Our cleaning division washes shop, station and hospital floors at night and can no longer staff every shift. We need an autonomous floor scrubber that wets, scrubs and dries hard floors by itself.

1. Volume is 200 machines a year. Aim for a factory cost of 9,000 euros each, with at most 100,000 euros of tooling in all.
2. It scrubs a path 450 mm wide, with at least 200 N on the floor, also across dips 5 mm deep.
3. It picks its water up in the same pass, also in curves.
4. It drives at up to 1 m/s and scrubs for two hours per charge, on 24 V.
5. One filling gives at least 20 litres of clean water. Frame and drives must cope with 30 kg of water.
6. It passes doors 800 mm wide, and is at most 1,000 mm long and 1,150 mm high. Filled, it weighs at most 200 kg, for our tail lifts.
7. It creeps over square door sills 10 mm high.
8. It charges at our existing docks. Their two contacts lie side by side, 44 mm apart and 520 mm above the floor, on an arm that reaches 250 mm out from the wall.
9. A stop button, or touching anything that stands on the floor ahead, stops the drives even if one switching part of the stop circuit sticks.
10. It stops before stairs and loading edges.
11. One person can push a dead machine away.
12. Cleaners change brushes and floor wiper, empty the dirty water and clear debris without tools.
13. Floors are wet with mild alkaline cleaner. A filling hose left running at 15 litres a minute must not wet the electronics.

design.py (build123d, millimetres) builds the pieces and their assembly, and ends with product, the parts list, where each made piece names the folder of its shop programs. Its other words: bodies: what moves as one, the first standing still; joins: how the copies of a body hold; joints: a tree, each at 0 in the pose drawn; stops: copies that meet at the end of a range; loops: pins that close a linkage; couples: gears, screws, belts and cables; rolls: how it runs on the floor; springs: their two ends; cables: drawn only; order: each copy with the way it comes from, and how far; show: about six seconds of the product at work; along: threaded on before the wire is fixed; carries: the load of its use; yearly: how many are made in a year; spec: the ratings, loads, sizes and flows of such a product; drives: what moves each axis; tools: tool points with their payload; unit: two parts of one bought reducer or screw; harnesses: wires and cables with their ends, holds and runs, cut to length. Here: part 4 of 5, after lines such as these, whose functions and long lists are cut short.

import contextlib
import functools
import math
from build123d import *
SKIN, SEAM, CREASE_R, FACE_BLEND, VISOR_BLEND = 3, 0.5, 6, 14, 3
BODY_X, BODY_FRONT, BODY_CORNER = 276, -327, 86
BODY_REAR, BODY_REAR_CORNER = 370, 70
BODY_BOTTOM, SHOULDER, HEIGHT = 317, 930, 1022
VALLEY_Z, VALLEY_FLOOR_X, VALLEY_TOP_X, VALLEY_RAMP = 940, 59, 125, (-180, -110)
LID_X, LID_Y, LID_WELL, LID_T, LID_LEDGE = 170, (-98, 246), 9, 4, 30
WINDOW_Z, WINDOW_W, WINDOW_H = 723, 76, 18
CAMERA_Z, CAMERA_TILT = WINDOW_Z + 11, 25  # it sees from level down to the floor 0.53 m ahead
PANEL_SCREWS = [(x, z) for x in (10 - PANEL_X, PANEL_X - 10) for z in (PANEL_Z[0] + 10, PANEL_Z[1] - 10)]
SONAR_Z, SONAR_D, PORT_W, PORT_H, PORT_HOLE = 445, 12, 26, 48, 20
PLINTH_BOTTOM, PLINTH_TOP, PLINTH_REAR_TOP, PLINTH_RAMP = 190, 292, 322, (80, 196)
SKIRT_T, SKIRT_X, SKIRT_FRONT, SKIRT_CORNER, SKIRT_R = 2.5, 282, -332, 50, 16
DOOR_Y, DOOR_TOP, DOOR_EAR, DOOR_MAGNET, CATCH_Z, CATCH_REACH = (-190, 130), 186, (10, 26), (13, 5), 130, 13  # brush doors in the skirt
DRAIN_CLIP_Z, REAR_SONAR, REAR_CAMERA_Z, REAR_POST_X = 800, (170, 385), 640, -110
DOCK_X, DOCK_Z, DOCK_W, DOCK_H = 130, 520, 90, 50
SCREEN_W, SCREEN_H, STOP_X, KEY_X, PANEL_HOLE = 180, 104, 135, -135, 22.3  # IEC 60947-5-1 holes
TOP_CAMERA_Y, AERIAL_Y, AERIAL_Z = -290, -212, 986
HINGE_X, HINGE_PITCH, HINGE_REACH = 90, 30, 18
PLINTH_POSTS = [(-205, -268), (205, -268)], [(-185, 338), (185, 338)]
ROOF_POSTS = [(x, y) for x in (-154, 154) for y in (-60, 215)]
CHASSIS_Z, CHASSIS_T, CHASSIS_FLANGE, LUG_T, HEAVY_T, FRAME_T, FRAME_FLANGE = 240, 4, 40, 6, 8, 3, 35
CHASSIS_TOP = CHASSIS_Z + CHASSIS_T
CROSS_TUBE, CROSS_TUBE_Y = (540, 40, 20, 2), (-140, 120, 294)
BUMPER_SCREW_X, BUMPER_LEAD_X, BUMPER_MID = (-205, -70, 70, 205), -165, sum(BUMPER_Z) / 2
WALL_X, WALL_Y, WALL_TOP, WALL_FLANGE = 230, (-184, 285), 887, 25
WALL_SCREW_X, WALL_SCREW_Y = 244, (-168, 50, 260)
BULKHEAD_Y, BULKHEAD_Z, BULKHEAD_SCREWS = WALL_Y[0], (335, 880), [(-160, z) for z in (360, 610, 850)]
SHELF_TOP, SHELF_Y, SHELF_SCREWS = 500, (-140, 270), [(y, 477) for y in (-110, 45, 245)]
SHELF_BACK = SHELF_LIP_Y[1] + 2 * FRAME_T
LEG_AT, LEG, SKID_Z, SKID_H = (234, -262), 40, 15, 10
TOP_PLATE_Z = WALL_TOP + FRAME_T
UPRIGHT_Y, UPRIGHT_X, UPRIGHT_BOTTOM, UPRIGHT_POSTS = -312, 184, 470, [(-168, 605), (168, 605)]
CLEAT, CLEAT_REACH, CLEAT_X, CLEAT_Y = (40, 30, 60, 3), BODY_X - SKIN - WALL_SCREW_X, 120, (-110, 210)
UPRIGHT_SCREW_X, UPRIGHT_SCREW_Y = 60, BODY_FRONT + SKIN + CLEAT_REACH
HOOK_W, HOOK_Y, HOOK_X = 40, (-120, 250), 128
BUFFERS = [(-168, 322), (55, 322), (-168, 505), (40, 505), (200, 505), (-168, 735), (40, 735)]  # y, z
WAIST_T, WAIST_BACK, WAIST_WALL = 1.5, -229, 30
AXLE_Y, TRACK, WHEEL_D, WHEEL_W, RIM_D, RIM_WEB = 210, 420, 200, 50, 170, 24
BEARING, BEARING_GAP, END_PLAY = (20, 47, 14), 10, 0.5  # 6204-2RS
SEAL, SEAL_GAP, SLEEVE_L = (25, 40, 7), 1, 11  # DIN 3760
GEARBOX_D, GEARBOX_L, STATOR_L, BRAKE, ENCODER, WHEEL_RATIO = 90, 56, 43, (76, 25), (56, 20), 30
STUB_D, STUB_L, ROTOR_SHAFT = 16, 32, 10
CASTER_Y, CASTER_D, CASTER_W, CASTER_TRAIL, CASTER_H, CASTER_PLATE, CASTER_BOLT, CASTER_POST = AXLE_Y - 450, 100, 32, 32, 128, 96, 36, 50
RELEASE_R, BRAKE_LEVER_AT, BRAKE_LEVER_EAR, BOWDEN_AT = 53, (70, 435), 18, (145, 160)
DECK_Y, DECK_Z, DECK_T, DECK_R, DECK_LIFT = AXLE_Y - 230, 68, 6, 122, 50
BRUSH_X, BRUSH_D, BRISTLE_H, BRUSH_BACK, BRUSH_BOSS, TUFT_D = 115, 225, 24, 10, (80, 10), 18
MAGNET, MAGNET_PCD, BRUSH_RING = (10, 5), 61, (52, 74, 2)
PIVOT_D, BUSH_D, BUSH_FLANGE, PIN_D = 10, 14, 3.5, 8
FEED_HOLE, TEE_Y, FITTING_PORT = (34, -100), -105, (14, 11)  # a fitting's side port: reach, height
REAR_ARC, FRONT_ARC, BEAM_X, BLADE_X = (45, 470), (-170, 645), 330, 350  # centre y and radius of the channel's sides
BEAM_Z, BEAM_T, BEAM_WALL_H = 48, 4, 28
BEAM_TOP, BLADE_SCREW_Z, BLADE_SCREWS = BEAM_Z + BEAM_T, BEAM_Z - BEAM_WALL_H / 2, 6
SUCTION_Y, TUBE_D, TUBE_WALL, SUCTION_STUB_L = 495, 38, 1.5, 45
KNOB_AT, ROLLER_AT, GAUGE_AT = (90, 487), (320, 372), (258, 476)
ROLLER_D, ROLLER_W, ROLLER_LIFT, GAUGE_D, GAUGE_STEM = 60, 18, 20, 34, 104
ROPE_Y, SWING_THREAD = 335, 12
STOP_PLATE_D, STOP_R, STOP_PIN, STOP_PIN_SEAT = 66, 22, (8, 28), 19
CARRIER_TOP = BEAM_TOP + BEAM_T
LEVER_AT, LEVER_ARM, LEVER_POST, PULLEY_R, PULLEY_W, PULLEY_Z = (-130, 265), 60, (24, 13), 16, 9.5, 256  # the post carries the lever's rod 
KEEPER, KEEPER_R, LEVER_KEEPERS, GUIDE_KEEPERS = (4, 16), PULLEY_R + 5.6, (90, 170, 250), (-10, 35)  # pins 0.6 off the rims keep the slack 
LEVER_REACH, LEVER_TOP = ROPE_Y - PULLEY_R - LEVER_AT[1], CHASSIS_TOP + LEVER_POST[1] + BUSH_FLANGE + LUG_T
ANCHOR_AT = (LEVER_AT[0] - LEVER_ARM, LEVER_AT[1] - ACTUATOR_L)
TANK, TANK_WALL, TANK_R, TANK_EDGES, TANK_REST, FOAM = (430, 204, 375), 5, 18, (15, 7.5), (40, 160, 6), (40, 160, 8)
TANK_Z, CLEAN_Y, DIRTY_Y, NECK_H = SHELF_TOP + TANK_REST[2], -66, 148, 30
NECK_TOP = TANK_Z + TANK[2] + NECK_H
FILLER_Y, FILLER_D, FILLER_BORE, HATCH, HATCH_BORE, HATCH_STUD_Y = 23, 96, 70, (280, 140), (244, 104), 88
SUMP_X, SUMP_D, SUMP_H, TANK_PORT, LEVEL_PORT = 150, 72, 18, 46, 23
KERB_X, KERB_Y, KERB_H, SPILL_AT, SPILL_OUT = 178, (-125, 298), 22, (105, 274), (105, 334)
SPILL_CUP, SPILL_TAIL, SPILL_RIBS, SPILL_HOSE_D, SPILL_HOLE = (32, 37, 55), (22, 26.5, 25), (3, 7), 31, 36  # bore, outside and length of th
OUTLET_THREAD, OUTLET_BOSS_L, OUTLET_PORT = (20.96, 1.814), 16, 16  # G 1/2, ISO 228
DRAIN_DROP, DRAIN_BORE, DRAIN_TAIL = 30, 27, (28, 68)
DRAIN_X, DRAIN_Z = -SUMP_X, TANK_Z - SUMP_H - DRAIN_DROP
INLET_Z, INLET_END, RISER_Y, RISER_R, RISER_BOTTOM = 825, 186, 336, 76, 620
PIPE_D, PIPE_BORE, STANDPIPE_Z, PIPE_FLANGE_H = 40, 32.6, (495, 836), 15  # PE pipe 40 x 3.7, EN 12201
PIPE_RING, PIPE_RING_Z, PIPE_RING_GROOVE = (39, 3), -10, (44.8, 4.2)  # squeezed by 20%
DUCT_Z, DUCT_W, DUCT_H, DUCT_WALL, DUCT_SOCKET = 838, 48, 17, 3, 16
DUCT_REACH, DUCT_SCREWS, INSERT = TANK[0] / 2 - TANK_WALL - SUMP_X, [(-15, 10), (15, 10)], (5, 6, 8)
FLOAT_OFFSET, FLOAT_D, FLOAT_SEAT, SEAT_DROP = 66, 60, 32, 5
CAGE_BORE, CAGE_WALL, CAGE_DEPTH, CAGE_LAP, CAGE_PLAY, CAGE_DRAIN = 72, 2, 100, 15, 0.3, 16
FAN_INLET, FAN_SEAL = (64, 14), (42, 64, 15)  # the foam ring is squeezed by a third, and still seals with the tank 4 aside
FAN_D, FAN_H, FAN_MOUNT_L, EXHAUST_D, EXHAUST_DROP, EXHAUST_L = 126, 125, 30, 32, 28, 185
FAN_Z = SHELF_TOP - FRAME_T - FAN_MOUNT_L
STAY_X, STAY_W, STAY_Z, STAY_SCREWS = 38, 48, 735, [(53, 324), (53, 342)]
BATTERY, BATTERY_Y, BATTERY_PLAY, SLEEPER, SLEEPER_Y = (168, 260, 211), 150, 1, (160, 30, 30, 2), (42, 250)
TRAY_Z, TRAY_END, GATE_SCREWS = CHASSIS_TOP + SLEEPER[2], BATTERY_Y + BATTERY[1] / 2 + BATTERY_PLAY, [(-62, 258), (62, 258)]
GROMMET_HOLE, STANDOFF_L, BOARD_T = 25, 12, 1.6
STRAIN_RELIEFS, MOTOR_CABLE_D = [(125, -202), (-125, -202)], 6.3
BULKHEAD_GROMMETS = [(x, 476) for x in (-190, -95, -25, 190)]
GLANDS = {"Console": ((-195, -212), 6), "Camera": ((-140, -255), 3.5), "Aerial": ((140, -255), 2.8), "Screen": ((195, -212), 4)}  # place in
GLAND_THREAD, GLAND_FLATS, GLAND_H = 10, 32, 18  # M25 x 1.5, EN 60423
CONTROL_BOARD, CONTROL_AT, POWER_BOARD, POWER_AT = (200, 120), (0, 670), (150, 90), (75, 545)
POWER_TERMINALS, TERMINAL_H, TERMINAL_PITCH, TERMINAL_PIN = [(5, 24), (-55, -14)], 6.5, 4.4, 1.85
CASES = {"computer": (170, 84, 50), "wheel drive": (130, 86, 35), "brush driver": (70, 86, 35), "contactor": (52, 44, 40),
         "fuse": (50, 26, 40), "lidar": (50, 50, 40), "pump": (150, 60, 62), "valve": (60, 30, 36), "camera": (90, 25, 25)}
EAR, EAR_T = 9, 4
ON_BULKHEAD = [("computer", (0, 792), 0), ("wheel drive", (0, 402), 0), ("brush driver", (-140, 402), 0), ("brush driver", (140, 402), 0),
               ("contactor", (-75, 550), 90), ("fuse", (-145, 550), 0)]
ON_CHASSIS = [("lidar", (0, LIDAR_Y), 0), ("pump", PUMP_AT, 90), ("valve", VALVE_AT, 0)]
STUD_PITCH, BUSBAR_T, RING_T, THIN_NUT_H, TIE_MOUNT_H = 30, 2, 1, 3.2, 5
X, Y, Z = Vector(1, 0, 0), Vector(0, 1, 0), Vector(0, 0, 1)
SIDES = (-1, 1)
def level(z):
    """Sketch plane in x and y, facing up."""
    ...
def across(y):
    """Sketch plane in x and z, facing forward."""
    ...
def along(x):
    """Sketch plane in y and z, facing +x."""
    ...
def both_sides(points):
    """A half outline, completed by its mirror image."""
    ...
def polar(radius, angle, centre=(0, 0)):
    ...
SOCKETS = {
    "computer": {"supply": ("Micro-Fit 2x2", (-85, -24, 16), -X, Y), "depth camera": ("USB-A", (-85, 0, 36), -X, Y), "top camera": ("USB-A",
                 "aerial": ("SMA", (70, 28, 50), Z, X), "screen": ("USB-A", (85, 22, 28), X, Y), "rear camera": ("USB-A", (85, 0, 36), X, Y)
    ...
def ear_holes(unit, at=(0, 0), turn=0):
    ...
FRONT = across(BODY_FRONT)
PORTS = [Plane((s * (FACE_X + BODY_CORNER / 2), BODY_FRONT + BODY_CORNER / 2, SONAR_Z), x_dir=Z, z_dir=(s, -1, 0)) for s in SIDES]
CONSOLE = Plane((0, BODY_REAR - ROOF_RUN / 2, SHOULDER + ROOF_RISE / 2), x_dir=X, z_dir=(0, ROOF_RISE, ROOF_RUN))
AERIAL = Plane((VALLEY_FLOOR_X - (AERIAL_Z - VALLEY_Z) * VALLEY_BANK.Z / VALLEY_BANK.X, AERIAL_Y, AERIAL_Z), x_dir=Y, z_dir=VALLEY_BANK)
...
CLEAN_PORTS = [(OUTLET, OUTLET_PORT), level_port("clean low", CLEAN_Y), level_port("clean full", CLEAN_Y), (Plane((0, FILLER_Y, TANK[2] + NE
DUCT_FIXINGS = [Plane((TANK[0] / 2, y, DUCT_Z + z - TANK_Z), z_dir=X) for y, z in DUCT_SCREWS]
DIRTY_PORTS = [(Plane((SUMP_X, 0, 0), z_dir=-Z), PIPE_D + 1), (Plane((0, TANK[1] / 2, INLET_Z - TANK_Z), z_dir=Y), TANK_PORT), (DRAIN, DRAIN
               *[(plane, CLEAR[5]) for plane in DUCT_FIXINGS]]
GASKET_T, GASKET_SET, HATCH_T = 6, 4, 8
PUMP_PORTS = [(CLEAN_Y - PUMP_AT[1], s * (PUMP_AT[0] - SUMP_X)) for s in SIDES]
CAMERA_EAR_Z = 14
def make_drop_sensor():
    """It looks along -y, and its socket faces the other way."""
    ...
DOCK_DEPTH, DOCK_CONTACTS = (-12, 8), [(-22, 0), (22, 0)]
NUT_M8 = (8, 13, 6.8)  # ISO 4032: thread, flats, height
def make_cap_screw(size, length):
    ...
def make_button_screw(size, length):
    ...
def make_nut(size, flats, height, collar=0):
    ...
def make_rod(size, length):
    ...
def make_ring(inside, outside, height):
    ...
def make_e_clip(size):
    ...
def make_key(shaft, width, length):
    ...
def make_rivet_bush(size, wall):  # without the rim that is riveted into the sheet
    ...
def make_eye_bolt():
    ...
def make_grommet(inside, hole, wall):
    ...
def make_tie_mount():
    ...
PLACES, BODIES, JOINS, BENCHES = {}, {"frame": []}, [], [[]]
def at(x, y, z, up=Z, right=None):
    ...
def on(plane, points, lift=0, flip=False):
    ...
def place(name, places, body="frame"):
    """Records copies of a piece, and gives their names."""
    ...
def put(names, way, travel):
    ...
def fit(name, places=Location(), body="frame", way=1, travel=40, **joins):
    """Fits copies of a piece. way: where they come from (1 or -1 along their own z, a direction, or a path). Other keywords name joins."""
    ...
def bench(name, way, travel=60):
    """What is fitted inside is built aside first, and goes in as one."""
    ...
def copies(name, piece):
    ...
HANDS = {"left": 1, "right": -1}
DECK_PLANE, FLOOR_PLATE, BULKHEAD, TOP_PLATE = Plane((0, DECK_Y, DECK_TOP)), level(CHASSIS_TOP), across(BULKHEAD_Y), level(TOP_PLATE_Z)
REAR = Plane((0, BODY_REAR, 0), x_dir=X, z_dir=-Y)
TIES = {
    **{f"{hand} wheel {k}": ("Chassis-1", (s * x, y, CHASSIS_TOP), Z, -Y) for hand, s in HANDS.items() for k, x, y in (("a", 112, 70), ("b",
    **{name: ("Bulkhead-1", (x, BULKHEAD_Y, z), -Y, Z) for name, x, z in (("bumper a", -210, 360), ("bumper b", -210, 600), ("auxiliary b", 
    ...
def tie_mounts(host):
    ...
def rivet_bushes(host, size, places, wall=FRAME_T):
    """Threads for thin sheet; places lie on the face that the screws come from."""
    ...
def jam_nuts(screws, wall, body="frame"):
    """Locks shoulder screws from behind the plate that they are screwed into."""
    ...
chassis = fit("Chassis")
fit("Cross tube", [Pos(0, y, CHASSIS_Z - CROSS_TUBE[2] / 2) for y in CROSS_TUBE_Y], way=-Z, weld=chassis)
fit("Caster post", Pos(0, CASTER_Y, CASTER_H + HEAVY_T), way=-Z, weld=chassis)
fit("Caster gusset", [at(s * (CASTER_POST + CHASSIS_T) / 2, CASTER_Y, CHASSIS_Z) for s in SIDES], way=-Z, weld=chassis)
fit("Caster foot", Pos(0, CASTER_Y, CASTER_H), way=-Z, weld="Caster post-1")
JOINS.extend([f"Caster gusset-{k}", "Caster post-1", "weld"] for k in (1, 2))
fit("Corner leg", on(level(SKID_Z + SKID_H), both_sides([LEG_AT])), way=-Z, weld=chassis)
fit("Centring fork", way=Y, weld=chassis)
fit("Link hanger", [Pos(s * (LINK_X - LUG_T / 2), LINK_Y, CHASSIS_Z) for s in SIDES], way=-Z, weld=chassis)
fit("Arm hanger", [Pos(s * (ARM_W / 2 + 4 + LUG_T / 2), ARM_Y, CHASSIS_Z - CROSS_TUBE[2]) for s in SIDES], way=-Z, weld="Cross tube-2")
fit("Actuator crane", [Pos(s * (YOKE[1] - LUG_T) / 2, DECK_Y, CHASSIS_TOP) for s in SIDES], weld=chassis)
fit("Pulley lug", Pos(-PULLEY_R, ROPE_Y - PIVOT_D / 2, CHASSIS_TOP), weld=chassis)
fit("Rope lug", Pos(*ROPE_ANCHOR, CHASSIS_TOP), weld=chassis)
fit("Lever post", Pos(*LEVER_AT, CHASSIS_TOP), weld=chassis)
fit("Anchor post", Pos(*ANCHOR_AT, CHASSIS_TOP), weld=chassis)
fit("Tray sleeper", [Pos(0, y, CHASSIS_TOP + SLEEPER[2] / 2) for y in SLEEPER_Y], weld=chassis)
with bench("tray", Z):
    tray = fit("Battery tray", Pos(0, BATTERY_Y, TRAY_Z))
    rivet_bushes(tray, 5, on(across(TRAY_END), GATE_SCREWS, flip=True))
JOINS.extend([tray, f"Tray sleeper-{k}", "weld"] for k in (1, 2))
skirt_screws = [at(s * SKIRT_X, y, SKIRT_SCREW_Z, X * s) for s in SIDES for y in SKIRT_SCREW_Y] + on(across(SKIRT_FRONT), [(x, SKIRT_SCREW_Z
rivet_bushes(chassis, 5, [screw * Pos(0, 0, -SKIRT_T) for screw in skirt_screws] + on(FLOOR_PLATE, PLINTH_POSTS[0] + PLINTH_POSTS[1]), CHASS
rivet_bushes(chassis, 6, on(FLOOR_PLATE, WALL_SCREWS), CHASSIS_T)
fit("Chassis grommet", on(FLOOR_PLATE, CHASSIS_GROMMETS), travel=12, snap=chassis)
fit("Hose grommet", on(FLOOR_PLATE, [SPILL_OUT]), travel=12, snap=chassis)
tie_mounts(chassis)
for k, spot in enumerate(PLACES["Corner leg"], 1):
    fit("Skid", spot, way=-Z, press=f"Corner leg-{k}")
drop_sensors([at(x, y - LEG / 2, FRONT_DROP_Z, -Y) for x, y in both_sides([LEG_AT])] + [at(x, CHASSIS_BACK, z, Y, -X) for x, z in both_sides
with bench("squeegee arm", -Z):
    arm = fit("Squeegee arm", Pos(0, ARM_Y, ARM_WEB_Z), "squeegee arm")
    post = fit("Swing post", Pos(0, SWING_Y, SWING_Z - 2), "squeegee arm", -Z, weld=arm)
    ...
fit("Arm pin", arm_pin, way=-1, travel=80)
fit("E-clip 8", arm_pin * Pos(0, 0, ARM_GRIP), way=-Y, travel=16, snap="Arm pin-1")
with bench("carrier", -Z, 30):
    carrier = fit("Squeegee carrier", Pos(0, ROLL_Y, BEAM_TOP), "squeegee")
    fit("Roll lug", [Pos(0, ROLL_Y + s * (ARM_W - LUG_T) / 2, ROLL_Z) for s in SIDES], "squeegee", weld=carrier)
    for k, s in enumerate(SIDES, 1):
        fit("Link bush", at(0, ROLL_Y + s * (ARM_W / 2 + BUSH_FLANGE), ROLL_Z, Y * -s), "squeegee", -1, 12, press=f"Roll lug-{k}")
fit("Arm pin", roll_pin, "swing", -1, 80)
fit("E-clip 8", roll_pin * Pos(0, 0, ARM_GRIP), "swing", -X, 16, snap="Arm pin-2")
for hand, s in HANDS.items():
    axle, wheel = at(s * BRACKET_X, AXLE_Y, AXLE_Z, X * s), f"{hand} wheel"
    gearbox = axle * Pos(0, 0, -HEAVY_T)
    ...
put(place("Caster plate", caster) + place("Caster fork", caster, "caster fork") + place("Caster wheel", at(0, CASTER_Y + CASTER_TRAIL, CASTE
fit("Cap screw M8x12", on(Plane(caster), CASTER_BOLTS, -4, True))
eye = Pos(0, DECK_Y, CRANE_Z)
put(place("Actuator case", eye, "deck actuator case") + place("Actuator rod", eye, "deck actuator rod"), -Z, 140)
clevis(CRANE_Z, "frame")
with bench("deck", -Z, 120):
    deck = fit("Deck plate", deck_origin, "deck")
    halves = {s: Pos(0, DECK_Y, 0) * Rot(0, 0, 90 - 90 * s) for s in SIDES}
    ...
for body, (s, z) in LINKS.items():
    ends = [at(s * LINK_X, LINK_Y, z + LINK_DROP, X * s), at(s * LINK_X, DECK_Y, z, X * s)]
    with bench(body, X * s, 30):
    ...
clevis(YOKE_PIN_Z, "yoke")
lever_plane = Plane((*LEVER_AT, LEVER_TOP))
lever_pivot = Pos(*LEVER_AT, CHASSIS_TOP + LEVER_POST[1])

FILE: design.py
PULLEYS = {"lever pulley": (on(lever_plane, [(0, LEVER_REACH)])[0], "lever"), "guide pulley": (at(-PULLEY_R, ROPE_Y - PIVOT_D / 2, PULLEY_Z, Y), "frame")}

def pulley(body, plate, keepers):
    spot, carrier = PULLEYS[body]
    fit("Rope pulley", spot * Pos(0, 0, (PIVOT_D - PULLEY_W) / 2), body, Z)
    fit("Keeper pin", on(Plane(spot), [polar(KEEPER_R, a) for a in keepers], KEEPER[1] - LUG_T), carrier, travel=20, press=plate)
    fit("Pivot screw", spot, carrier)
    jam_nuts([spot], LUG_T, carrier)


with bench("lever", Z):
    lever = fit("Lift lever", Pos(*LEVER_AT, LEVER_TOP - LUG_T), "lever")
    fit("Link bush", lever_pivot, "lever", -Z, press=lever)
    pulley("lever pulley", lever, LEVER_KEEPERS)
fit("Pivot screw", lever_pivot)
pulley("guide pulley", "Pulley lug-1", [-a for a in GUIDE_KEEPERS])
eye = at(*ANCHOR_AT, LEVER_TOP + 10.1, -Y, Z)
put(place("Actuator case", eye, "squeegee actuator case") + place("Actuator rod", eye, "squeegee actuator rod"), Z, 40)
fit("Rod screw", Pos(*ANCHOR_AT, LEVER_TOP))
fit("Rod screw", on(lever_plane, [(-LEVER_ARM, 0)]), "lever")

# Pump, valve, scanner and battery
for unit, spot, turn in ON_CHASSIS:
    fit(unit.capitalize(), Pos(*spot, CHASSIS_TOP) * Rot(0, 0, turn))
    fit("Button screw M4x8", on(FLOOR_PLATE, ear_holes(unit, spot, turn), EAR_T))
fit("Battery", Pos(0, BATTERY_Y, TRAY_Z + FRAME_T), way=Y, travel=380)
fit("Battery gate", way=[Z * 30, Y * 130])
fit("Button screw M5x10", on(across(TRAY_END), GATE_SCREWS, -FRAME_T, True), travel=15)

# Skirt with bumper
with bench("skirt", -Y, 560):
    skirt = fit("Skirt")
    catches = [at(s * (SKIRT_X - SKIRT_T), y, CATCH_Z, X * -s, Y * -way) for s in HANDS.values() for way, y in zip(SIDES, DOOR_Y)]
    fit("Door catch", catches, weld=skirt)
    for k, catch in enumerate(catches, 1):
        fit("Door magnet", catch * Pos(CATCH_REACH, 0, DOOR_MAGNET[1]), glue=f"Door catch-{k}")
    with bench("bumper", -Y, 120):
        carrier = fit("Bumper carrier")
        fit("Bumper stud", on(across(SKIRT_FRONT), BUMPER_SCREWS, FRAME_T, True), way=-1, crimp=carrier)
        fit("Bumper strip", way=-Y, travel=120, glue=carrier)
    fit("Lock nut M6", on(across(SKIRT_FRONT), BUMPER_SCREWS, -SKIRT_T, True))
fit("Button screw M5x10", skirt_screws)

# Upper frame, electronics and fan
for hand, s in HANDS.items():
    with bench(f"{hand} wall", Z):
        rivet_bushes(fit(f"{hand.capitalize()} wall"), 5, on(level(WALL_TOP), [(s * WALL_SCREW_X, y) for y in WALL_SCREW_Y + CLEAT_Y]))
brake_lever = Plane((WALL_X, *BRAKE_LEVER_AT), x_dir=Y, z_dir=X)
rivet_bushes("Left wall-1", 4, on(brake_lever, BRAKE_LEVER_SCREWS))
fit("Button screw M6x10", on(FLOOR_PLATE, WALL_SCREWS, FRAME_T))
put(place("Brake lever base", Location(brake_lever)) + place("Brake handle", Location(brake_lever), "brake handle"), X, 30)
fit("Button screw M4x10", on(brake_lever, BRAKE_LEVER_SCREWS, EAR_T))
with bench("electronics", -Y, 45):
    bulkhead = fit("Bulkhead")
    fit("Board standoff", on(BULKHEAD, BOARD_POSTS, -FRAME_T), way=-1, crimp=bulkhead)
    rivet_bushes(bulkhead, 4, on(BULKHEAD, BULKHEAD_EARS))
    rivet_bushes(bulkhead, 5, on(BULKHEAD, UPRIGHT_POSTS))
    rivet_bushes(bulkhead, 6, [at(s * (WALL_X - FRAME_T), y, z, X * s) for s in SIDES for y, z in BULKHEAD_SCREWS])
    fit("Frame grommet", on(BULKHEAD, BULKHEAD_GROMMETS), travel=12, snap=bulkhead)
    tie_mounts(bulkhead)
    for unit, spot, turn in ON_BULKHEAD:
        fit(unit.capitalize(), on(BULKHEAD, [spot])[0] * Rot(0, 0, turn))
    fit("Button screw M4x10", on(BULKHEAD, BULKHEAD_EARS, EAR_T))
    STUD_PLANE = BULKHEAD.offset(CASES["fuse"][2])
    STUDS = [(x + s * STUD_PITCH / 2, z) for _, (x, z), _ in ON_BULKHEAD[:3:-1] for s in SIDES]
    fit("Busbar", on(STUD_PLANE, [((STUDS[1][0] + STUDS[2][0]) / 2, STUDS[1][1])]))
    fit("Lock nut M6", on(STUD_PLANE, STUDS[1:3], BUSBAR_T))
    fit("Control board", on(BULKHEAD, [CONTROL_AT], STANDOFF_L - FRAME_T))
    with bench("power board", -Y):
        board = fit("Power board", on(BULKHEAD, [POWER_AT], STANDOFF_L - FRAME_T))
        fit("Power terminal", on(Plane(PLACES["Power board"][0]), POWER_TERMINALS, BOARD_T), solder=board)
    fit("Button screw M3x6", on(BULKHEAD, BOARD_POSTS, STANDOFF_L - FRAME_T + BOARD_T))
fit("Button screw M6x10", [at(s * WALL_X, y, z, X * s) for s in SIDES for y, z in BULKHEAD_SCREWS])
with bench("shelf", Z, 560):
    shelf = fit("Shelf")
    fit("Shelf rib", Pos(0, (CLEAN_Y + DIRTY_Y) / 2, SHELF_TOP), weld=shelf)
    rear_posts = on(across(SHELF_BACK), REAR_POSTS, flip=True)
    rivet_bushes(shelf, 5, rear_posts)
    rivet_bushes(shelf, 6, [at(s * (WALL_X - FRAME_T), y, z, X * s) for s in SIDES for y, z in SHELF_SCREWS])
    fit("Battery pad", at(0, BATTERY_Y, SHELF_TOP - FRAME_T, -Z), glue=shelf)
    fit("Fan mount", on(level(SHELF_TOP - FRAME_T), FAN_STUDS), way=-Z)
    fit("Button screw M6x10", on(level(SHELF_TOP), FAN_STUDS))
    fit("Vacuum fan", Pos(SUMP_X, DIRTY_Y, FAN_Z), way=-Z)
    fit("Fan seal", Pos(SUMP_X, DIRTY_Y, FAN_Z + FAN_INLET[1]), glue="Vacuum fan-1")
    fit("Button screw M6x10", on(level(FAN_Z - 4), FAN_STUDS, flip=True))
    fit("Tank rest", [Pos(x, y, SHELF_TOP) for x in (-88, 0, 88) for y in (CLEAN_Y + 6, DIRTY_Y)], glue=shelf)
    tie_mounts(shelf)
fit("Button screw M6x10", [at(s * WALL_X, y, z, X * s) for s in SIDES for y, z in SHELF_SCREWS])
tie_mounts("Left wall-1")
tie_mounts("Right wall-1")
LOWER_WIRING = f"Tie mount-{len(PLACES['Tie mount'])}"
fit("Lock nut M6", on(STUD_PLANE, STUDS[::3], RING_T))
fit("Button screw M5x6", [terminal * Pos(0, 0, TERMINAL_H + RING_T) for terminal in PLACES["Power terminal"]])
fit("Strain relief", on(FLOOR_PLATE, STRAIN_RELIEFS), travel=12, snap=chassis)

# Base cover and waist
fit("Spacer 45", on(FLOOR_PLATE, PLINTH_POSTS[0]))
fit("Spacer 75", on(FLOOR_PLATE, PLINTH_POSTS[1]))
fit("Base cover", travel=720)
fit("Spacer 80", rear_posts)
fit("Waist plate", way=[Z * 34, Y * -130])
fit("Button screw M5x12", on(level(PLINTH_TOP + WAIST_T), PLINTH_POSTS[0]), way=[Z * 16, Y * -100])
fit("Button screw M5x12", on(level(PLINTH_REAR_TOP), PLINTH_POSTS[1]))


def level_switch(port, wall):
    fit("Level switch", port, travel=90, press=fit("Switch seal", port, travel=12, snap=wall))


# Tanks
clean, dirty = Pos(0, CLEAN_Y, TANK_Z), Pos(0, DIRTY_Y, TANK_Z)
with bench("clean tank", Z, 420):
    tank = fit("Clean tank", clean)
    fit("Outlet boss", clean * Pos(OUTLET.origin), way=-Z, weld=tank)
fit("Outlet valve", clean * Pos(OUTLET.origin - Z * OUTLET_BOSS_L), way=[Z * -40, X * 150])
for plane, _ in CLEAN_PORTS[1:3]:
    level_switch(clean * Location(plane), tank)
duct = Pos(SUMP_X, DIRTY_Y, DUCT_Z)
float_seat = duct * Pos(-FLOAT_OFFSET, 0, -DUCT_WALL)
BALL_REST, BALL_SHUT = math.sqrt(FLOAT_D**2 - CAGE_DRAIN**2) / 2 - CAGE_DEPTH, -SEAT_DROP - math.sqrt(FLOAT_D**2 - FLOAT_SEAT**2) / 2
with bench("recovery tank", Z, 440):
    tank = fit("Recovery tank", dirty)
    elbow = fit("Drain elbow", dirty * Pos(DRAIN.origin), way=-Z, weld=tank)
    with bench("standpipe", -Z, 345):  # socket fusion, then a hot-plate weld
        foot = fit("Standpipe flange", dirty * Pos(SUMP_X, 0, 0), weld=tank)
        fit("Standpipe", Pos(SUMP_X, DIRTY_Y, STANDPIPE_Z[0]), weld=foot)
    inlet = fit("Tank grommet", dirty * Location(DIRTY_PORTS[1][0]), travel=12, snap=tank)
    with bench("float housing", [Z * 16, X * -110, Z * 120]):
        housing = fit("Float housing", duct)
        fit("Insert M5", [duct * spot for spot in on(along(DUCT_REACH), DUCT_SCREWS)], travel=12, press=housing)
        fit("Pipe O-ring", duct * Pos(0, 0, PIPE_RING_Z), way=-Z, travel=12)
    fit("Sealing washer", [dirty * Location(plane) for plane in DUCT_FIXINGS], travel=10)
    fit("Button screw M5x14", [dirty * Location(plane.offset(1)) for plane in DUCT_FIXINGS])
    with bench("riser", Y, 80):
        stay = fit("Riser stay")
        rivet_bushes(stay, 5, on(level(WALL_TOP), STAY_SCREWS))
        fit("Suction riser", travel=130, weld=stay)
    JOINS.append(["Suction riser-1", inlet, "press"])
    saddle = fit("Basket saddle", Pos(0, INLET_END, INLET_Z), way=[Y * -24, Z * 180], glue="Suction riser-1")
    with bench("float", [Z * -17, Vector(-80, -6, 0), Z * 210]):
        fit("Float cage", float_seat, snap=housing)
        fit("Float ball", float_seat * Pos(0, 0, BALL_REST), "float", travel=110)
    fit("Debris basket", Pos(0, INLET_END, INLET_Z), travel=180, rests=saddle)
level_switch(dirty * Location(DIRTY_PORTS[3][0]), tank)
fit("Hose cuff", at(0, RISER_Y, RISER_BOTTOM + 30, -Z), press="Suction riser-1")

with bench("top plate", Z):
    top_plate = fit("Top plate")
    for turn in (0, 180):
        fit("Spill kerb", Pos(0, 0, TOP_PLATE_Z + KERB_H / 2) * Rot(0, turn, 0), way=Z, weld=top_plate)
    fit("Spill stub", at(*SPILL_AT, WALL_TOP, -Z), weld=top_plate)
    fit("Filler collar", Pos(0, CLEAN_Y, TOP_PLATE_Z), glue=top_plate)
    fit("Hatch collar", Pos(0, DIRTY_Y, TOP_PLATE_Z), glue=top_plate)
    rivet_bushes(top_plate, 5, on(TOP_PLATE, ROOF_BUSHES))
    fit("Hatch stud", on(level(WALL_TOP), HATCH_STUDS), way=-1, travel=50, crimp=top_plate)
    fit("Tank pad", [Pos(x, y, WALL_TOP - FOAM[2]) for x in (-180, 180) for y in (CLEAN_Y, DIRTY_Y)], way=-Z, glue=top_plate)
    tie_mounts(top_plate)
fit("Button screw M5x10", on(TOP_PLATE, WALL_SCREWS + STAY_SCREWS))
fit("Spacer 120", on(TOP_PLATE, ROOF_POSTS))
with bench("hatch", Z):
    hatch = fit("Tank hatch", Pos(0, DIRTY_Y, NECK_TOP + GASKET_SET))
    fit("Hatch gasket", Pos(0, DIRTY_Y, NECK_TOP + GASKET_SET), way=-Z, glue=hatch)
fit("Star knob", on(level(NECK_TOP + GASKET_SET + HATCH_T), HATCH_STUDS))
fit("Filler cap", Pos(0, CLEAN_Y + FILLER_Y, NECK_TOP), press="Clean tank-1")

UPRIGHT = across(UPRIGHT_Y)
fit("Spacer 125", on(BULKHEAD, UPRIGHT_POSTS))
with bench("upright", -Y):
    upright = fit("Sensor upright")
    fit("Panel standoff", on(UPRIGHT, PANEL_SCREWS, -FRAME_T), way=-1, crimp=upright)
    rivet_bushes(upright, 4, on(UPRIGHT, ear_holes("camera", (0, CAMERA_Z))))
    rivet_bushes(upright, 5, on(level(WALL_TOP), UPRIGHT_BUSHES))
    fit("Depth camera", on(UPRIGHT, [(0, CAMERA_Z)], -CAMERA_EAR_Z))
    fit("Button screw M4x10", on(UPRIGHT, ear_holes("camera", (0, CAMERA_Z)), EAR_T))
    tie_mounts(upright)
fit("Button screw M5x10", on(UPRIGHT, UPRIGHT_POSTS) + on(TOP_PLATE, [(s * UPRIGHT_SCREW_X, UPRIGHT_SCREW_Y) for s in SIDES]))
for name, (spot, _) in GLANDS.items():  # each closes round its cable once the plug has passed hole and nut
    fit(f"{name} gland", on(TOP_PLATE, [spot]), travel=12)
fit("Gland nut", on(level(WALL_TOP), [spot for spot, _ in GLANDS.values()], flip=True), travel=10)

# Skins
cleat_screws = []


def hang(skin, inward, cleats, hooks):
    """Bonds cleats and hooks inside a skin."""
    spots = [at(x, y, TOP_PLATE_Z, Z, inward.cross(Z)) for x, y in cleats]
    fit("Skin cleat", spots, way=inward, glue=skin)
    cleat_screws.extend(spot * Pos(0, CLEAT_REACH, CLEAT[3]) for spot in spots)
    if hooks:
        fit("Skin hook", [at(*spot, Z, inward.cross(Z)) for spot in hooks], way=inward, glue=skin)


with bench("front", -Y, 100):
    skin = fit("Front skin")
    hang(skin, Y, [(s * CLEAT_X, BODY_FRONT + SKIN) for s in SIDES], [])
    fit("Visor", way=-Y, travel=70, glue=skin)
    fit("Light bar", way=-Y, travel=50, glue="Visor-1")
    fit("Camera window", on(FRONT, [(0, WINDOW_Z)]), glue=skin)
    fit("Front sonar", on(FRONT, [(0, SONAR_Z)]), glue=skin)
    fit("Corner sonar", [Location(port) for port in PORTS], glue=skin)
fit("Front panel", way=-Y)
fit("Button screw M5x12", on(FRONT, PANEL_SCREWS))
dock = at(DOCK_X, BODY_REAR, DOCK_Z, Y)
with bench("rear", [Z * 15, Y * 90]):
    skin = fit("Rear skin")
    hang(skin, -Y, [(s * CLEAT_X, BODY_REAR - SKIN) for s in SIDES], [(s * HOOK_X, BODY_REAR - SKIN, PLINTH_REAR_TOP) for s in SIDES])
    fit("Corner sonar", [at(x, BODY_REAR, z, Y, Z) for x, z in both_sides([REAR_SONAR])], glue=skin)
    fit("Rear camera", at(DOCK_X, BODY_REAR, REAR_CAMERA_Z, Y))
    fit("Panel nut", on(REAR, [(DOCK_X, REAR_CAMERA_Z)], SKIN))
    fit("Dock block", dock)
    fit("Drain clip", Pos(DRAIN_X, BODY_REAR, DRAIN_CLIP_Z), way=Y)
    fit("Button screw M4x14", on(REAR, [(DRAIN_X, DRAIN_CLIP_Z)], -3, True), travel=70)
    fit("Lock nut M4", on(REAR, [(DRAIN_X, DRAIN_CLIP_Z)], SKIN))
    fit("Charging contact", on(Plane(dock), DOCK_CONTACTS, DOCK_DEPTH[1]))
    fit("Thin nut M6", on(Plane(dock), DOCK_CONTACTS, DOCK_DEPTH[0], True))
    fit("Lock nut M6", on(Plane(dock), DOCK_CONTACTS, DOCK_DEPTH[0] - THIN_NUT_H - RING_T, True))
fit("Button screw M5x16", on(REAR, DOCK_SCREWS, -EAR_T, True) + on(REAR, REAR_POSTS[2:], flip=True))
clip = fit("Hose clip", at(DRAIN_X, DIRTY_Y + sum(DRAIN_TAIL) / 2, DRAIN_Z, Y), way=[Y * 30, Z * -45, X * -170])
fit("Drain hose", Pos(DRAIN_X, 0, 0), way=Y, travel=210, press=elbow, clamp=clip)
fit("Exhaust hose", at(SUMP_X, BODY_REAR + 6, FAN_Z - EXHAUST_DROP, Y), travel=EXHAUST_L + 5, press="Vacuum fan-1")
for hand, s in HANDS.items():
    with bench(f"{hand} side", [Z * 15, X * s * 60]):
        skin = fit(f"{hand.capitalize()} skin")
        x = s * (BODY_X - SKIN)
        hang(skin, X * -s, [(x, y) for y in CLEAT_Y], [(x, y, z) for y, z in zip(HOOK_Y, (PLINTH_TOP, PLINTH_REAR_TOP))])
        fit("Skin buffer", [at(x, y, z, X * -s) for y, z in BUFFERS], glue=skin)
        if hand == "left":
            fit("Rivet nut", on(along(BODY_X), SIDE_DOOR_SCREWS), crimp=skin)
        inset = fit("Side inset", Pos(x, 0, 0), way=X * s, glue=skin)
        lamp = fit(f"{hand.capitalize()} lamp", Pos(x + s, 0, 0), way=X * s, glue=inset)
        fit("Lamp lens", Pos(x + s * 3.5, 0, 0), way=X * s, glue=lamp)
fit("Button screw M5x12", cleat_screws)
fit("Side door", way=X)
fit("Thumb screw", on(along(BODY_X), SIDE_DOOR_SCREWS, SKIN))

HINGE_AXIS = (0, LID_Y[1], HEIGHT + 5)
with bench("roof", Z, 110):
    cover = fit("Top cover")
    for name, plane in (("Top camera", Plane((0, TOP_CAMERA_Y, VALLEY_Z))), ("Aerial", AERIAL), ("Stop button", CONSOLE.shift_origin(CONSOLE.from_local_coords((STOP_X, 0)))),
                        ("Key switch", CONSOLE.shift_origin(CONSOLE.from_local_coords((KEY_X, 0))))):
        fit(name, Location(plane), travel=45)
        fit("Panel nut", on(plane, [(0, 0)], -SKIN, True))
    fit("Screen", Location(CONSOLE))
    fit("Button screw M4x8", on(CONSOLE, SCREEN_SCREWS, -SKIN, True))
    fit("Lid foot", [Pos(s * 130, LID_Y[0] + 12, HEIGHT - LID_T) for s in SIDES], glue=cover)
    fit("Hinge bar", way=-Z, travel=20, glue=cover)
fit("Button screw M5x12", on(level(HEIGHT - LID_WELL), ROOF_POSTS))
with bench("lid", Z):
    fit("Lid", body="lid")
    fit("Lid strap", [Pos(s * HINGE_X, LID_Y[1], HEIGHT - LID_T) for s in SIDES], "lid", -Z)
    fit("Button screw M4x8", on(level(HEIGHT), STRAP_SCREWS), "lid")
for s in SIDES:
    knuckle = Pos(s * HINGE_X, *HINGE_AXIS[1:])
    put(place("Hinge base", knuckle) + place("Hinge leaf", knuckle, "lid"), Z, 20)
fit("Button screw M4x12", on(level(HEIGHT + 4), HINGE_SCREWS["cover"]))
fit("Button screw M4x12", on(level(HEIGHT + 4), HINGE_SCREWS["lid"]), "lid")

# Brushes and squeegee. With the deck lifted and its door pulled off, a brush is slid under its hub, which picks it up
for k, (hand, s) in enumerate(HANDS.items(), 1):
    spindle = Pos(s * BRUSH_X, DECK_Y, 0)
    put(place("Disc brush", spindle, f"{hand} brush") + place("Brush ring", spindle * Pos(0, 0, BRUSH_TOP - BRUSH_RING[2]), f"{hand} brush"), -Z, DECK_LIFT)
    JOINS.extend([f"Brush ring-{k}", f"Magnet-{3 * k - n}", "magnet"] for n in range(3))
    door = fit("Brush door", Pos(s * (SKIRT_X - SKIRT_T / 2), 0, 0), way=X * s)
    JOINS.extend([door, f"Door magnet-{2 * k - n}", "magnet"] for n in range(2))
with bench("squeegee", Y):
    beam = fit("Squeegee beam", body="squeegee")
    fit("Rear channel wall", body="squeegee", way=-Z, weld=beam)
    fit("Front channel wall", body="squeegee", way=-Z, weld=beam)
    fit("Suction stub", Pos(0, SUCTION_Y, BEAM_TOP), "squeegee", weld=beam)
    fit("Roller stud", on(level(BEAM_TOP + ROLLER_LIFT), both_sides([ROLLER_AT])), "squeegee", weld=beam)
    fit("Cap screw M8x20", on(level(BEAM_Z), both_sides([KNOB_AT]), flip=True), "squeegee", weld=beam)
    fit("Nut M8", on(level(BEAM_TOP), both_sides([GAUGE_AT])), "squeegee", weld=beam)
    for k, (hand, s) in enumerate(HANDS.items(), 1):
        roller, gauge = Pos(s * ROLLER_AT[0], ROLLER_AT[1], BEAM_TOP + ROLLER_LIFT), Pos(s * GAUGE_AT[0], GAUGE_AT[1], 0)
        fit("End roller", roller * Pos(0, 0, 0.1), f"{hand} roller")
        fit("E-clip 8", roller * Pos(0, 0, ROLLER_GRIP), "squeegee", -X, 16, snap=f"Roller stud-{k}")
        put(place("Gauge fork", gauge, "squeegee") + place("Gauge wheel", gauge * at(0, 0, GAUGE_D / 2, X), f"{hand} gauge wheel"), -Z, 70)
        fit("Nut M8", gauge * Pos(0, 0, BEAM_TOP + NUT_M8[2]), "squeegee", travel=60)
        fit("Star knob", gauge * Pos(0, 0, GAUGE_STEM - 16), "squeegee", glue=f"Gauge fork-{k}")
    for side, arc, s in (("Rear", REAR_ARC, 1), ("Front", FRONT_ARC, -1)):
        fit(f"{side} blade", body="squeegee", way=-Z)
        fit(f"{side} strap", body="squeegee", way=-Z, travel=50)
        fit("Button screw M4x10", [Location(p) for p in blade_screws(arc, arc[1] + s * STRAP_FACE)], "squeegee", travel=15)
fit("Star knob", on(level(CARRIER_TOP), both_sides([KNOB_AT])), "squeegee")
fit("Hose cuff", Pos(0, SUCTION_Y, BEAM_TOP + SUCTION_STUB_L - 30), "squeegee", press="Suction stub-1")


# ---------------------------------------------------------------- Wiring and water hoses

def actuator_nets(name):
    return [f"{name}_A", f"{name}_B", "+3V3", f"{name}_POT", "GND"]


def guard_nets(k):
    """One side's front and rear drop sensors and its rear sonar."""
    return [net for signal in (f"DROP{k}", f"DROP{k + 2}", f"SONAR{k + 3}") for net in ("+5V", signal, "GND")]


CAN = ["CANH", "CANL"]
# The nets of the control board's connectors, from pin 1
CONTROL_PINS = {
    "J1": ["+BAT", "GND", *CAN],
    "J2": ["+24V", "GND", *CAN, None, None, None, None],
    "J3": ["+24E", "COIL-", "MIRROR", "GND", "+24PRE", "RAIL"],
    "J4": [*actuator_nets("DECK"), *actuator_nets("WIPER"), "+24S", "PUMP-", "+24S", "VALVE-", "FAN-", "GND"],
    "J5": [*[net for k in (1, 2, 3) for net in ("+5V", f"SONAR{k}", "GND")], None],
    "J6": ["STOP_A", "EDGE_A", "STOP_B", "EDGE_B"],
    "J7": ["KEY", "+24V", "+24L", "STOP_A", "GND", "STOP_B"],
    "J8": [*[net for k in (1, 2, 3) for net in (f"LEVEL{k}", "GND")], "+24L", "LEFT-"],
    "J9": ["+24L", "RIGHT-"],
    "J10": ["+24L", "LIGHT-"],
    "J11": [*CAN, "GND", "+24E", "FORWARD"],  # the brush drivers leave the last pin unused
    "J12": [*guard_nets(1), "FREEWHEEL", "GND"],
    "J13": guard_nets(2),
}
MOTOR_BRANCHES = {"J2": "+24BRUSH_R", "J3": "+24WHEELS", "J4": "+24BRUSH_L", "J5": "+24FAN"}
# Amps at the rated torques, with losses, and each branch's fuse
WHEEL_AMPS, BRUSH_AMPS, FAN_AMPS, CHARGE_AMPS = 12, 9, 12, 25
BRANCH_AMPS = {"J2": (BRUSH_AMPS, 15), "J3": (2 * WHEEL_AMPS, 30), "J4": (BRUSH_AMPS, 15), "J5": (FAN_AMPS, 15)}
MAIN_AMPS = sum(amps for amps, _ in BRANCH_AMPS.values())
FEEDBACK = [("5V", "red"), ("0V", "blue"), ("A", "white"), ("B", "brown"), ("Z", "green"), ("HEAT", "yellow"), ("BRAKE+", "pink"), ("BRAKE-", "grey")]
UPPER_WIRING, HARNESSES = "@upright", []


def phases(amps):
    return [[phase, str(k), str(k), shade, amps] for k, (phase, shade) in enumerate(zip("UVW", ("brown", "black", "grey")), 1)]


def end(copy, by, spot, out, row=None, **more):
    """A wire end on a copy, from a place and ways in its piece's own coordinates."""
    name, number = copy.rsplit("-", 1)
    frame = Plane(PLACES[name][int(number) - 1])
    ways = {word: tuple(frame.from_local_coords(way) - frame.origin) for word, way in (("out", out), ("row", row)) if way}
    return {"on": copy, "by": by, "at": tuple(frame.from_local_coords(spot)), **ways, **more}


def socket(copy, name="", **more):
    return end(copy, *SOCKETS[copy.rsplit("-", 1)[0].lower()][name], **more)


def harness(name, after, ends, runs, bundle=4, holds=None, cover=None, **conductors):
    """Lists a harness; the tie mounts and glands that its runs name become its holds. Single wires pass a gland in glue-lined shrink tube."""
    ties = {stop: {"tie": f"Tie mount-{[spot.position for spot in PLACES['Tie mount']].index(Vector(TIES[stop][1])) + 1}",
                   "at": tuple(Vector(TIES[stop][1]) + TIES[stop][2] * (TIE_MOUNT_H + bundle / 2)), "along": tuple(TIES[stop][3])}
            for run in runs for stop in run if isinstance(stop, str) and stop in TIES}
    glands = {f"{gland} gland": {"by": f"{gland} gland-1", "at": [*spot, TOP_PLATE_Z + (GLAND_H - GLAND_THREAD) / 2], "along": [0, 0, 1]}
              for gland, (spot, _) in GLANDS.items() if any(f"{gland} gland" in run for run in runs)}
    HARNESSES.append({"name": name, "after": after, "ends": ends, "holds": {**ties, **glands, **(holds or {})},
                      "runs": [{"via": run, "cover": "shrink" if any(gland in run for gland in glands) else cover} if cover else run for run in runs], **conductors})


def colour(net):
    return {"GND": "black", "CANH": "yellow", "CANL": "green"}.get(net, "red" if "+" in net else "blue" if "-" in net else "white")


def control_harness(name, after, ref, loads, runs, bundle=4, cover="braid"):
    """Single wires from a connector of the control board, whose pins go to the loads in turn; a load is (end, pins, wire size, amps)."""
    pins = enumerate(CONTROL_PINS[ref], 1)
    wires = [[net, f"board.{pin}", f"{load}.{k}", f"{size} {colour(net)}", amps]
             for load, (_, count, size, amps) in loads.items() for k, (pin, net) in zip(range(1, count + 1), pins)]
    harness(name, after, {"board": {"board": "Control board-1", "ref": ref}, **{load: spec[0] for load, spec in loads.items()}}, runs, bundle, cover=cover, wires=wires)

def branch_harness(name, ref, load, size, run):
    ends = {"board": {"board": "Power board-1", "ref": ref, "keyed": "coloured sleeves"}, "load": socket(load, "supply")}
    wires = [[net, f"board.{k}", f"load.{k}", f"{size} silicone {colour(net)}", BRANCH_AMPS[ref][0]] for k, net in enumerate(("GND", MOTOR_BRANCHES[ref]), 1)]
    harness(name, LOWER_WIRING, ends, [["board", *run, "load"]], 7, cover="twisted", wires=wires)


def computer_cable(name, device, kind, d, amps, run):
    harness(name, UPPER_WIRING, {"computer": socket("Computer-1", name.lower(), keyed="labelled"), "device": device}, [["computer", *run, "device"]], d,
            cables=[{"kind": kind, "d": d, "from": "computer", "to": "device", "amps": amps}])


def hose(name, source, sink, run):
    harness(name, UPPER_WIRING, {"source": source, "sink": sink}, [["source", *run, "sink"]], cables=[{"kind": "PU hose 6x4", "d": 6, "from": "source", "to": "sink"}])


for k, (hand, s) in enumerate(HANDS.items(), 1):
    harness(f"{hand.capitalize()} wheel", LOWER_WIRING,
            {"motor": end(f"Wheel stator-{k}", "lead", (GEARBOX_D / 2 + 10, 0, -14), X),
             **{name: socket("Wheel drive-1", f"{hand} {kind}", keyed="each lead reaches its own side only") for name, kind in (("power", "motor"), ("feedback", "feedback"))}},
            [["motor", 290, [s * 115, AXLE_Y, 242], [s * 114, 165, 300], f"{hand} wheel a", 150, f"{hand} wheel b", 190, "power"], [f"{hand} wheel b", 195, "feedback"]], 12,
            cables=[{"kind": "3x1.5 robot cable", "d": 7.1, "from": "motor", "to": "power", "cores": phases(WHEEL_AMPS)},
                    {"kind": "8x0.14 screened cable", "d": 5.4, "from": "motor", "to": "feedback",
                     "cores": [[net, str(pin + 3), str(pin), shade, 0.4] for pin, (net, shade) in enumerate(FEEDBACK, 1)]}])
    harness(f"{hand.capitalize()} brush", LOWER_WIRING, {"motor": end(f"Brush motor-{k}", "lead", (0, -54, 26), -Y), "driver": socket(f"Brush driver-{3 - k}", "motor")},
            [["motor", 220, "relief", 110, "driver"]],
            holds={"relief": {"by": f"Strain relief-{k}", "at": [*STRAIN_RELIEFS[k - 1], CHASSIS_Z + CHASSIS_T / 2], "along": [0, 0, 1]}},
            cables=[{"kind": "3x1.0 robot cable", "d": MOTOR_CABLE_D, "from": "motor", "to": "driver", "cores": phases(BRUSH_AMPS)}])
harness("Main supply", LOWER_WIRING,
        {"battery": socket("Battery-1", "main", amps=120),  # the SB50's UL rating with its 16 mm2 contacts
         **{pole: end(f"Power terminal-{k}", "ring M5", (0, 0, TERMINAL_H), -X, Z) for k, pole in enumerate(("plus", "minus"), 1)},
         "fuse": end("Fuse-1", "ring M6", (-STUD_PITCH / 2, 0, CASES["fuse"][2]), -Y, Z), "contactor": end("Contactor-1", "ring M6", (0, -STUD_PITCH / 2, CASES["contactor"][2]), -Y, Z)},
        [["battery", 215, "main", 84, "fork"], ["fork", 104, "fuse"], ["fork", 128, "minus"], ["contactor", 132, "plus"]], 14,
        holds={"fork": {"at": [-95, -200, 476], "along": [0, -1, 0]}},
        wires=[[net, a, b, f"16 mm2 silicone {colour(net)}", MAIN_AMPS]
               for net, a, b in (("+BATTERY", "battery.1", "fuse.1"), ("+24M", "contactor.1", "plus.1"), ("GND", "battery.2", "minus.1"))])
branch_harness("Right brush supply", "J2", "Brush driver-1", "2.5 mm2", [265, [-50, -250, 450]])
branch_harness("Wheel supply", "J3", "Wheel drive-1", "6 mm2", [140])
branch_harness("Left brush supply", "J4", "Brush driver-2", "2.5 mm2", [120])
branch_harness("Fan supply", "J5", "Vacuum fan-1", "2.5 mm2", [305, [165, -235, 490], [190, -183, 476], "fan", 185])
harness("Charging", "Thin nut M6-2",
        {"battery": socket("Battery-1", "charge", after="@rear"),
         **{pole: end(f"Charging contact-{k}", "ring M6", (0, 0, DOCK_DEPTH[0] - DOCK_DEPTH[1] - THIN_NUT_H), Y, -Z) for k, pole in enumerate(("minus", "plus"), 1)}},
        [["battery", 215, "minus"], ["battery", 250, "plus"]],
        wires=[["GND", "battery.1", "minus.1", "6 mm2 silicone black", CHARGE_AMPS], ["+CHARGE", "battery.2", "plus.1", "6 mm2 silicone red", CHARGE_AMPS]])

control_harness("Auxiliary supply", LOWER_WIRING, "J1", {"battery": (socket("Battery-1", "auxiliary"), 4, "AWG18", 4.5)},
                [["board", 80, "auxiliary b", 245, [-190, -212, 540], [-190, -183, 476], "auxiliary a", 130, "auxiliary plug", 228, "battery"]], 7)
control_harness("Computer", LOWER_WIRING, "J2", {"computer": (socket("Computer-1", "supply"), 4, "AWG20", 1.6)}, [["board", 80, "computer"]], cover="twisted")
control_harness("Contactor coil", LOWER_WIRING, "J3",
                {"coil": (end("Contactor-1", "spade 4.8", (CASES["contactor"][0] / 2, 0, 28), X, Y, pitch=9), 4, "AWG22", 0.2),
                 "precharge": ({"board": "Power board-1", "ref": "J7"}, 2, "AWG22", 0.2)},
                [["board", 50, "coil"], ["board", 135, "precharge"]], cover=None)
control_harness("Wet end", LOWER_WIRING, "J4",
                {"deck": (socket("Actuator case-1"), 5, "AWG22", 0.8), "squeegee": (socket("Actuator case-2"), 5, "AWG22", 0.8),
                 "pump": (socket("Pump-1"), 2, "AWG22", 0.6),
                 "valve": (end("Valve-1", "spade 4.8", (0, 0, 56), Z, Y, pitch=10), 2, "AWG22", 0.2), "speed": (socket("Vacuum fan-1", "speed"), 2, "AWG22", 0.01)},
                [["board", 85, "wet board", 150, [-25, -183, 476], "wet end", 190, "wet left", 225, "deck"], ["wet left", 195, "pump"], ["wet left", 195, "speed"],
                 ["wet end", 190, "wet right", 200, "squeegee"], ["wet end", 290, [60, -110, 420], "valve"]], 8)
control_harness("Sonars", UPPER_WIRING, "J5",
                {name: (socket(copy), 3, "AWG26", 0.03) for name, copy in (("right", "Corner sonar-1"), ("middle", "Front sonar-1"), ("left", "Corner sonar-2"))},
                [["board", 180, "front", 90, "middle"], ["front", 145, "front left", 135, "left"], ["front", 145, "front right", 135, "right"]])
harness("Bumper", LOWER_WIRING, {"edge": socket("Bumper strip-1"), "board": {"board": "Control board-1", "ref": "J6"}},
        [["edge", 340, [BUMPER_LEAD_X, -210, 242], "bumper a", 245, "bumper b", 170, "board"]], 4.5,
        cables=[{"kind": "4x0.25 cable", "d": 4.5, "from": "edge", "to": "board",
                 "cores": [[net, str(k), str(k), shade, 0.03] for k, (net, shade) in enumerate(zip(CONTROL_PINS["J6"], ("brown", "white", "blue", "black")), 1)]}])
control_harness("Console", UPPER_WIRING, "J7",
                {"key": (end("Key switch-1", "spade 2.8", (0, 0, -36), -Z, X, pitch=10), 2, "AWG18", 4.5),
                 "stop": (end("Stop button-1", "spade 2.8", (0, 0, -36), -Z, X, pitch=5), 4, "AWG22", 0.03)},
                [["board", 80, "roof board", 110, "roof a"], ["roof a", 90, "Console gland", 130, "roof b"], ["roof b", 275, "roof c", 180, [-190, 220, 928], "key"],
                 ["roof c", 326, [-188, 308, 900], "roof d", 205, "stop"]], 6)
control_harness("Left side", UPPER_WIRING, "J8",
                {**{name: (socket(f"Level switch-{k}", keyed="each branch reaches its own switch only"), 2, "AWG24", 0.01) for k, name in enumerate(("low", "full", "dirty"), 1)},
                 "lamp": (socket("Left lamp-1", keyed="red and blue wires"), 2, "AWG24", 0.05)},
                [["board", 90, "left board", 125, [232, -192, 692], "left side a", 190, "left side b", 240, "lamp"], ["left side a", 195, "low"], ["left side a", 195, "full"], ["left side b", 140, "dirty"]], 5)
control_harness("Right side", UPPER_WIRING, "J9", {"lamp": (socket("Right lamp-1"), 2, "AWG24", 0.05)},
                [["board", 90, "right board", 125, [-232, -192, 690], "right side a", 190, "right side b", 240, "lamp"]], 3)
control_harness("Light bar", UPPER_WIRING, "J10", {"bar": (socket("Light bar-1"), 2, "AWG28", 0.2)}, [["board", 175, "bar"]], cover="twisted")
for k, (hand, s) in enumerate(HANDS.items(), 1):
    guard = f"{hand} guard"
    loads = {name: (socket(f"Drop sensor-{n}"), 3, "AWG26", 0.03) for name, n in (("front drop", k), ("rear drop", k + 2))}
    loads["sonar"] = (socket(f"Corner sonar-{k + 2}"), 3, "AWG26", 0.03)
    runs = [["board", 145, guard, 110, [s * 234, -192, 661], f"{guard} a", 210, f"{guard} b", 275, f"{guard} c", 165, f"{guard} d", 190, [s * 242, 296, 385], "sonar"],
            [f"{guard} d", 270, [s * 238, 298, 375], [s * 215, 296, 310], [s * 205, 355, 300], "rear drop"],
            [f"{guard} a", 120, f"{guard} e", 165, f"{guard} f", 155, f"{guard} g", 215, [s * LEG_AT[0], -215, 242], [s * 262, -238, 205], [s * 252, -290, 190], "front drop"]]
    if hand == "left":
        loads["lever"] = (socket("Brake lever base-1"), 2, "AWG26", 0.01)
        runs.append([f"{guard} b", 230, "lever"])
    control_harness(guard.capitalize(), LOWER_WIRING, f"J{11 + k}", loads, runs)
BUS_ENDS = {"board": {"board": "Control board-1", "ref": "J11"},
            **{name: socket(copy, "bus", keyed="any socket of the bus will do") for name, copy in (("left", "Brush driver-2"), ("wheels", "Wheel drive-1"), ("right", "Brush driver-1"))}}
harness("Drive bus", LOWER_WIRING, BUS_ENDS, [["board", 160, "bus", 140, "left"], ["left", 210, "wheels"], ["wheels", 155, "right"]], 3, cover="twisted",
        wires=[[net, f"{a}.{k}", f"{b}.{k}", f"AWG26 {colour(net)}", 0.05] for a, b in zip(BUS_ENDS, list(BUS_ENDS)[1:]) for k, net in enumerate(CONTROL_PINS["J11"], 1)])

computer_cable("Lidar", socket("Lidar-1"), "Cat6", 4.5, 0.2, [190, "lidar b", 265, "lidar a", 280, [205, -200, 300], [140, -245, 266]])
computer_cable("Depth camera", socket("Depth camera-1"), "USB cable", 4, 0.4, [185])
computer_cable("Top camera", end("Top camera-1", "M8 4", (0, 0, -14), -Z, exit=[0, 1, 0]), "USB cable", 3.5, 0.2, [120, "Camera gland", 190])
computer_cable("Screen", socket("Screen-1"), "USB cable", 4, 1, [66, "screen plug", 100, "Screen gland", 130, "screen a", 275, "screen b", 315, [150, 275, 925]])
computer_cable("Aerial", end("Aerial-1", "SMA", (0, 0, -12), -Z), "coax", 2.8, 0.1, [125, "Aerial gland", 135])
computer_cable("Rear camera", end("Rear camera-1", "M8 4", (0, 0, -14), -Z, exit=[1, 0, 0]), "USB cable", 3.5, 0.2, [190, [232, -198, 792], "camera a", 195, "camera b", 250, "camera c", 205])

pump_ports = [end("Pump-1", "fitting", (*spot, CASES["pump"][2] + 8), Z) for spot in PUMP_PORTS]
valve_ports = [end("Valve-1", "fitting", (x, 0, CASES["valve"][2] + 8), Z) for x in (20, -20)]
hose("Tank hose", end("Outlet valve-1", "fitting", (0, 0, -80), -Z), pump_ports[1], [80])
hose("Pump hose", pump_ports[0], valve_ports[0], [150])
hose("Deck hose", valve_ports[1], end("Hose tee-1", "fitting", (0, 0, sum(FITTING_PORT)), Z), [375, [86, -126, 345], [*FEED_HOLE, 242]])
for k, (s, hand) in enumerate(zip(SIDES, ("Right", "Left")), 1):
    hose(f"{hand} nozzle hose", end("Hose tee-1", "fitting", (s * FITTING_PORT[0], 0, FITTING_PORT[1]), X * s), end(f"Nozzle-{k}", "fitting", (0, -FITTING_PORT[0], FITTING_PORT[1]), -Y), [95])
harness("Spill hose", UPPER_WIRING, {"tray": end("Spill stub-1", "fitting", (0, 0, SPILL_CUP[2] + SPILL_TAIL[2]), Z), "floor": {"by": "open", "at": [*SPILL_OUT, CHASSIS_Z - 35], "out": [0, 0, 1]}},
        [["tray", 299, "spill", 326, [*SPILL_OUT, 250], "floor"]], SPILL_HOSE_D, cables=[{"kind": "PVC hose, bore 25", "d": SPILL_HOSE_D, "from": "tray", "to": "floor"}])

if __name__ == "__main__":
    assembly = Compound(children=[
        *copies("Chassis", make_chassis()),  # Chassis
        *copies("Cross tube", make_box_tube(*CROSS_TUBE)),  # Cross tube
        *copies("Caster post", make_caster_post()),  # Caster post
        *copies("Caster gusset", make_caster_gusset()),  # Caster gusset
        *copies("Caster foot", make_caster_foot()),  # Caster foot
        *copies("Corner leg", make_corner_leg()),  # Corner leg
        *copies("Skid", make_skid()),  # Skid
        *copies("Drop sensor", make_drop_sensor()),  # Drop sensor
        *copies("Button screw M4x16", make_button_screw(4, 16)),  # Button screw M4x16
        *copies("Centring fork", make_centring_fork()),  # Centring fork
        *copies("Link hanger", make_link_hanger()),  # Link hanger
        *copies("Arm hanger", make_arm_hanger()),  # Arm hanger
        *copies("Actuator crane", make_actuator_crane()),  # Actuator crane
        *copies("Pulley lug", make_pulley_lug()),  # Pulley lug
        *copies("Rope lug", make_rope_lug()),  # Rope lug
        *copies("Lever post", make_lever_post()),  # Lever post
        *copies("Anchor post", make_anchor_post()),  # Anchor post
        *copies("Tray sleeper", make_box_tube(*SLEEPER)),  # Tray sleeper
        *copies("Battery tray", make_battery_tray()),  # Battery tray
        *copies("Rivet bush M5x3", make_rivet_bush(5, FRAME_T)),  # Rivet bush M5x3
        *copies("Rivet bush M5x4", make_rivet_bush(5, CHASSIS_T)),  # Rivet bush M5x4
        *copies("Rivet bush M6x4", make_rivet_bush(6, CHASSIS_T)),  # Rivet bush M6x4
        *copies("Chassis grommet", make_grommet(19, GROMMET_HOLE, CHASSIS_T)),  # Chassis grommet
        *copies("Tie mount", make_tie_mount()),  # Tie mount
        *copies("Squeegee arm", make_squeegee_arm()),  # Squeegee arm
        *copies("Swing post", make_swing_post()),  # Swing post
        *copies("Stop plate", make_stop_plate()),  # Stop plate
        *copies("Link bush", make_link_bush()),  # Link bush
        *copies("Eye bolt", make_eye_bolt()),  # Eye bolt
        *copies("Lock nut M6", make_nut(6, 10, 5.2, 1.8)),  # Lock nut M6
        *copies("Swing hub", make_swing_hub()),  # Swing hub
        *copies("Swing bush", make_swing_bush()),  # Swing bush
        *copies("Stop pin", make_rod(STOP_PIN[0] + 0.015, STOP_PIN[1])),  # Stop pin
        *copies("Swing plate", make_swing_plate()),  # Swing plate
        *copies("Roll cheek", make_roll_cheek()),  # Roll cheek
        *copies("Centring finger", make_centring_finger()),  # Centring finger
        *copies("Roll lug", make_roll_lug()),  # Roll lug
        *copies("Squeegee carrier", make_squeegee_carrier()),  # Squeegee carrier
        *copies("Cap screw M5x12", make_cap_screw(5, 12)),  # Cap screw M5x12
        *copies("End washer", make_end_washer()),  # End washer
        *copies("Cap screw M8x20", make_cap_screw(8, 20)),  # Cap screw M8x20
        *copies("Arm pin", make_arm_pin()),  # Arm pin
        *copies("E-clip 8", make_e_clip(8)),  # E-clip 8
        *copies("Bearing housing", make_bearing_housing()),  # Bearing housing
        *copies("Wheel shaft", make_wheel_shaft()),  # Wheel shaft
        *copies("Bearing inner ring", make_ring(BEARING[0], 28.6, BEARING[2])),  # Bearing inner ring
        *copies("Bearing outer ring", make_ring(29.2, *BEARING[1:])),  # Bearing outer ring
        *copies("Key 5x20", make_key(STUB_D, 5, 20)),  # Key 5x20
        *copies("Shaft seal", make_ring(SEAL[0] - 0.1, SEAL[1] + 0.1, SEAL[2])),  # Shaft seal
        *copies("Seal sleeve", make_seal_sleeve()),  # Seal sleeve
        *copies("Drive bracket", make_drive_bracket()),  # Drive bracket
        *copies("Wheel gearbox", make_wheel_gearbox()),  # Wheel gearbox
        *copies("Planet carrier", make_planet_carrier()),  # Planet carrier
        *copies("Wheel stator", make_wheel_stator()),  # Wheel stator
        *copies("Wheel rotor", make_wheel_rotor()),  # Wheel rotor
        *copies("Wheel brake", make_wheel_brake()),  # Wheel brake
        *copies("Wheel encoder", make_wheel_encoder()),  # Wheel encoder
        *copies("Cap screw M6x25", make_cap_screw(6, 25)),  # Cap screw M6x25
        *copies("Key 6x18", make_key(BEARING[0], 6, 18)),  # Key 6x18
        *copies("Wheel rim", make_wheel_rim()),  # Wheel rim
        *copies("Tyre", make_tyre()),  # Tyre
        *copies("Cap screw M8x12", make_cap_screw(8, 12)),  # Cap screw M8x12
        *copies("Caster plate", make_caster_plate()),  # Caster plate
        *copies("Caster fork", make_caster_fork()),  # Caster fork
        *copies("Caster wheel", make_caster_wheel(CASTER_D, CASTER_W, 12)),  # Caster wheel
        *copies("Actuator case", make_actuator_case()),  # Actuator case
        *copies("Actuator rod", make_actuator_rod()),  # Actuator rod
        *copies("Clevis pin", make_clevis_pin()),  # Clevis pin
        *copies("E-clip 6", make_e_clip(6)),  # E-clip 6
        *copies("Deck plate", make_deck_plate()),  # Deck plate
        *copies("Deck rim", make_deck_rim()),  # Deck rim
        *copies("Deck lug", make_deck_lug()),  # Deck lug
        *copies("Splash band", make_splash_band()),  # Splash band
        *copies("Guard screw", make_guard_screw()),  # Guard screw
        *copies("Splash skirt", make_splash_skirt()),  # Splash skirt
        *copies("Splash strap", make_splash_strap()),  # Splash strap
        *copies("Button screw M4x10", make_button_screw(4, 10)),  # Button screw M4x10
        *copies("Brush motor", make_brush_motor()),  # Brush motor
        *copies("Brush shaft", make_brush_shaft()),  # Brush shaft
        *copies("Brush hub", make_brush_hub()),  # Brush hub
        *copies("Magnet", make_rod(*MAGNET)),  # Magnet
        *copies("Set screw", make_rod(5, 10)),  # Set screw
        *copies("Cap screw M6x14", make_cap_screw(6, 14)),  # Cap screw M6x14
        *copies("Nozzle", make_nozzle()),  # Nozzle
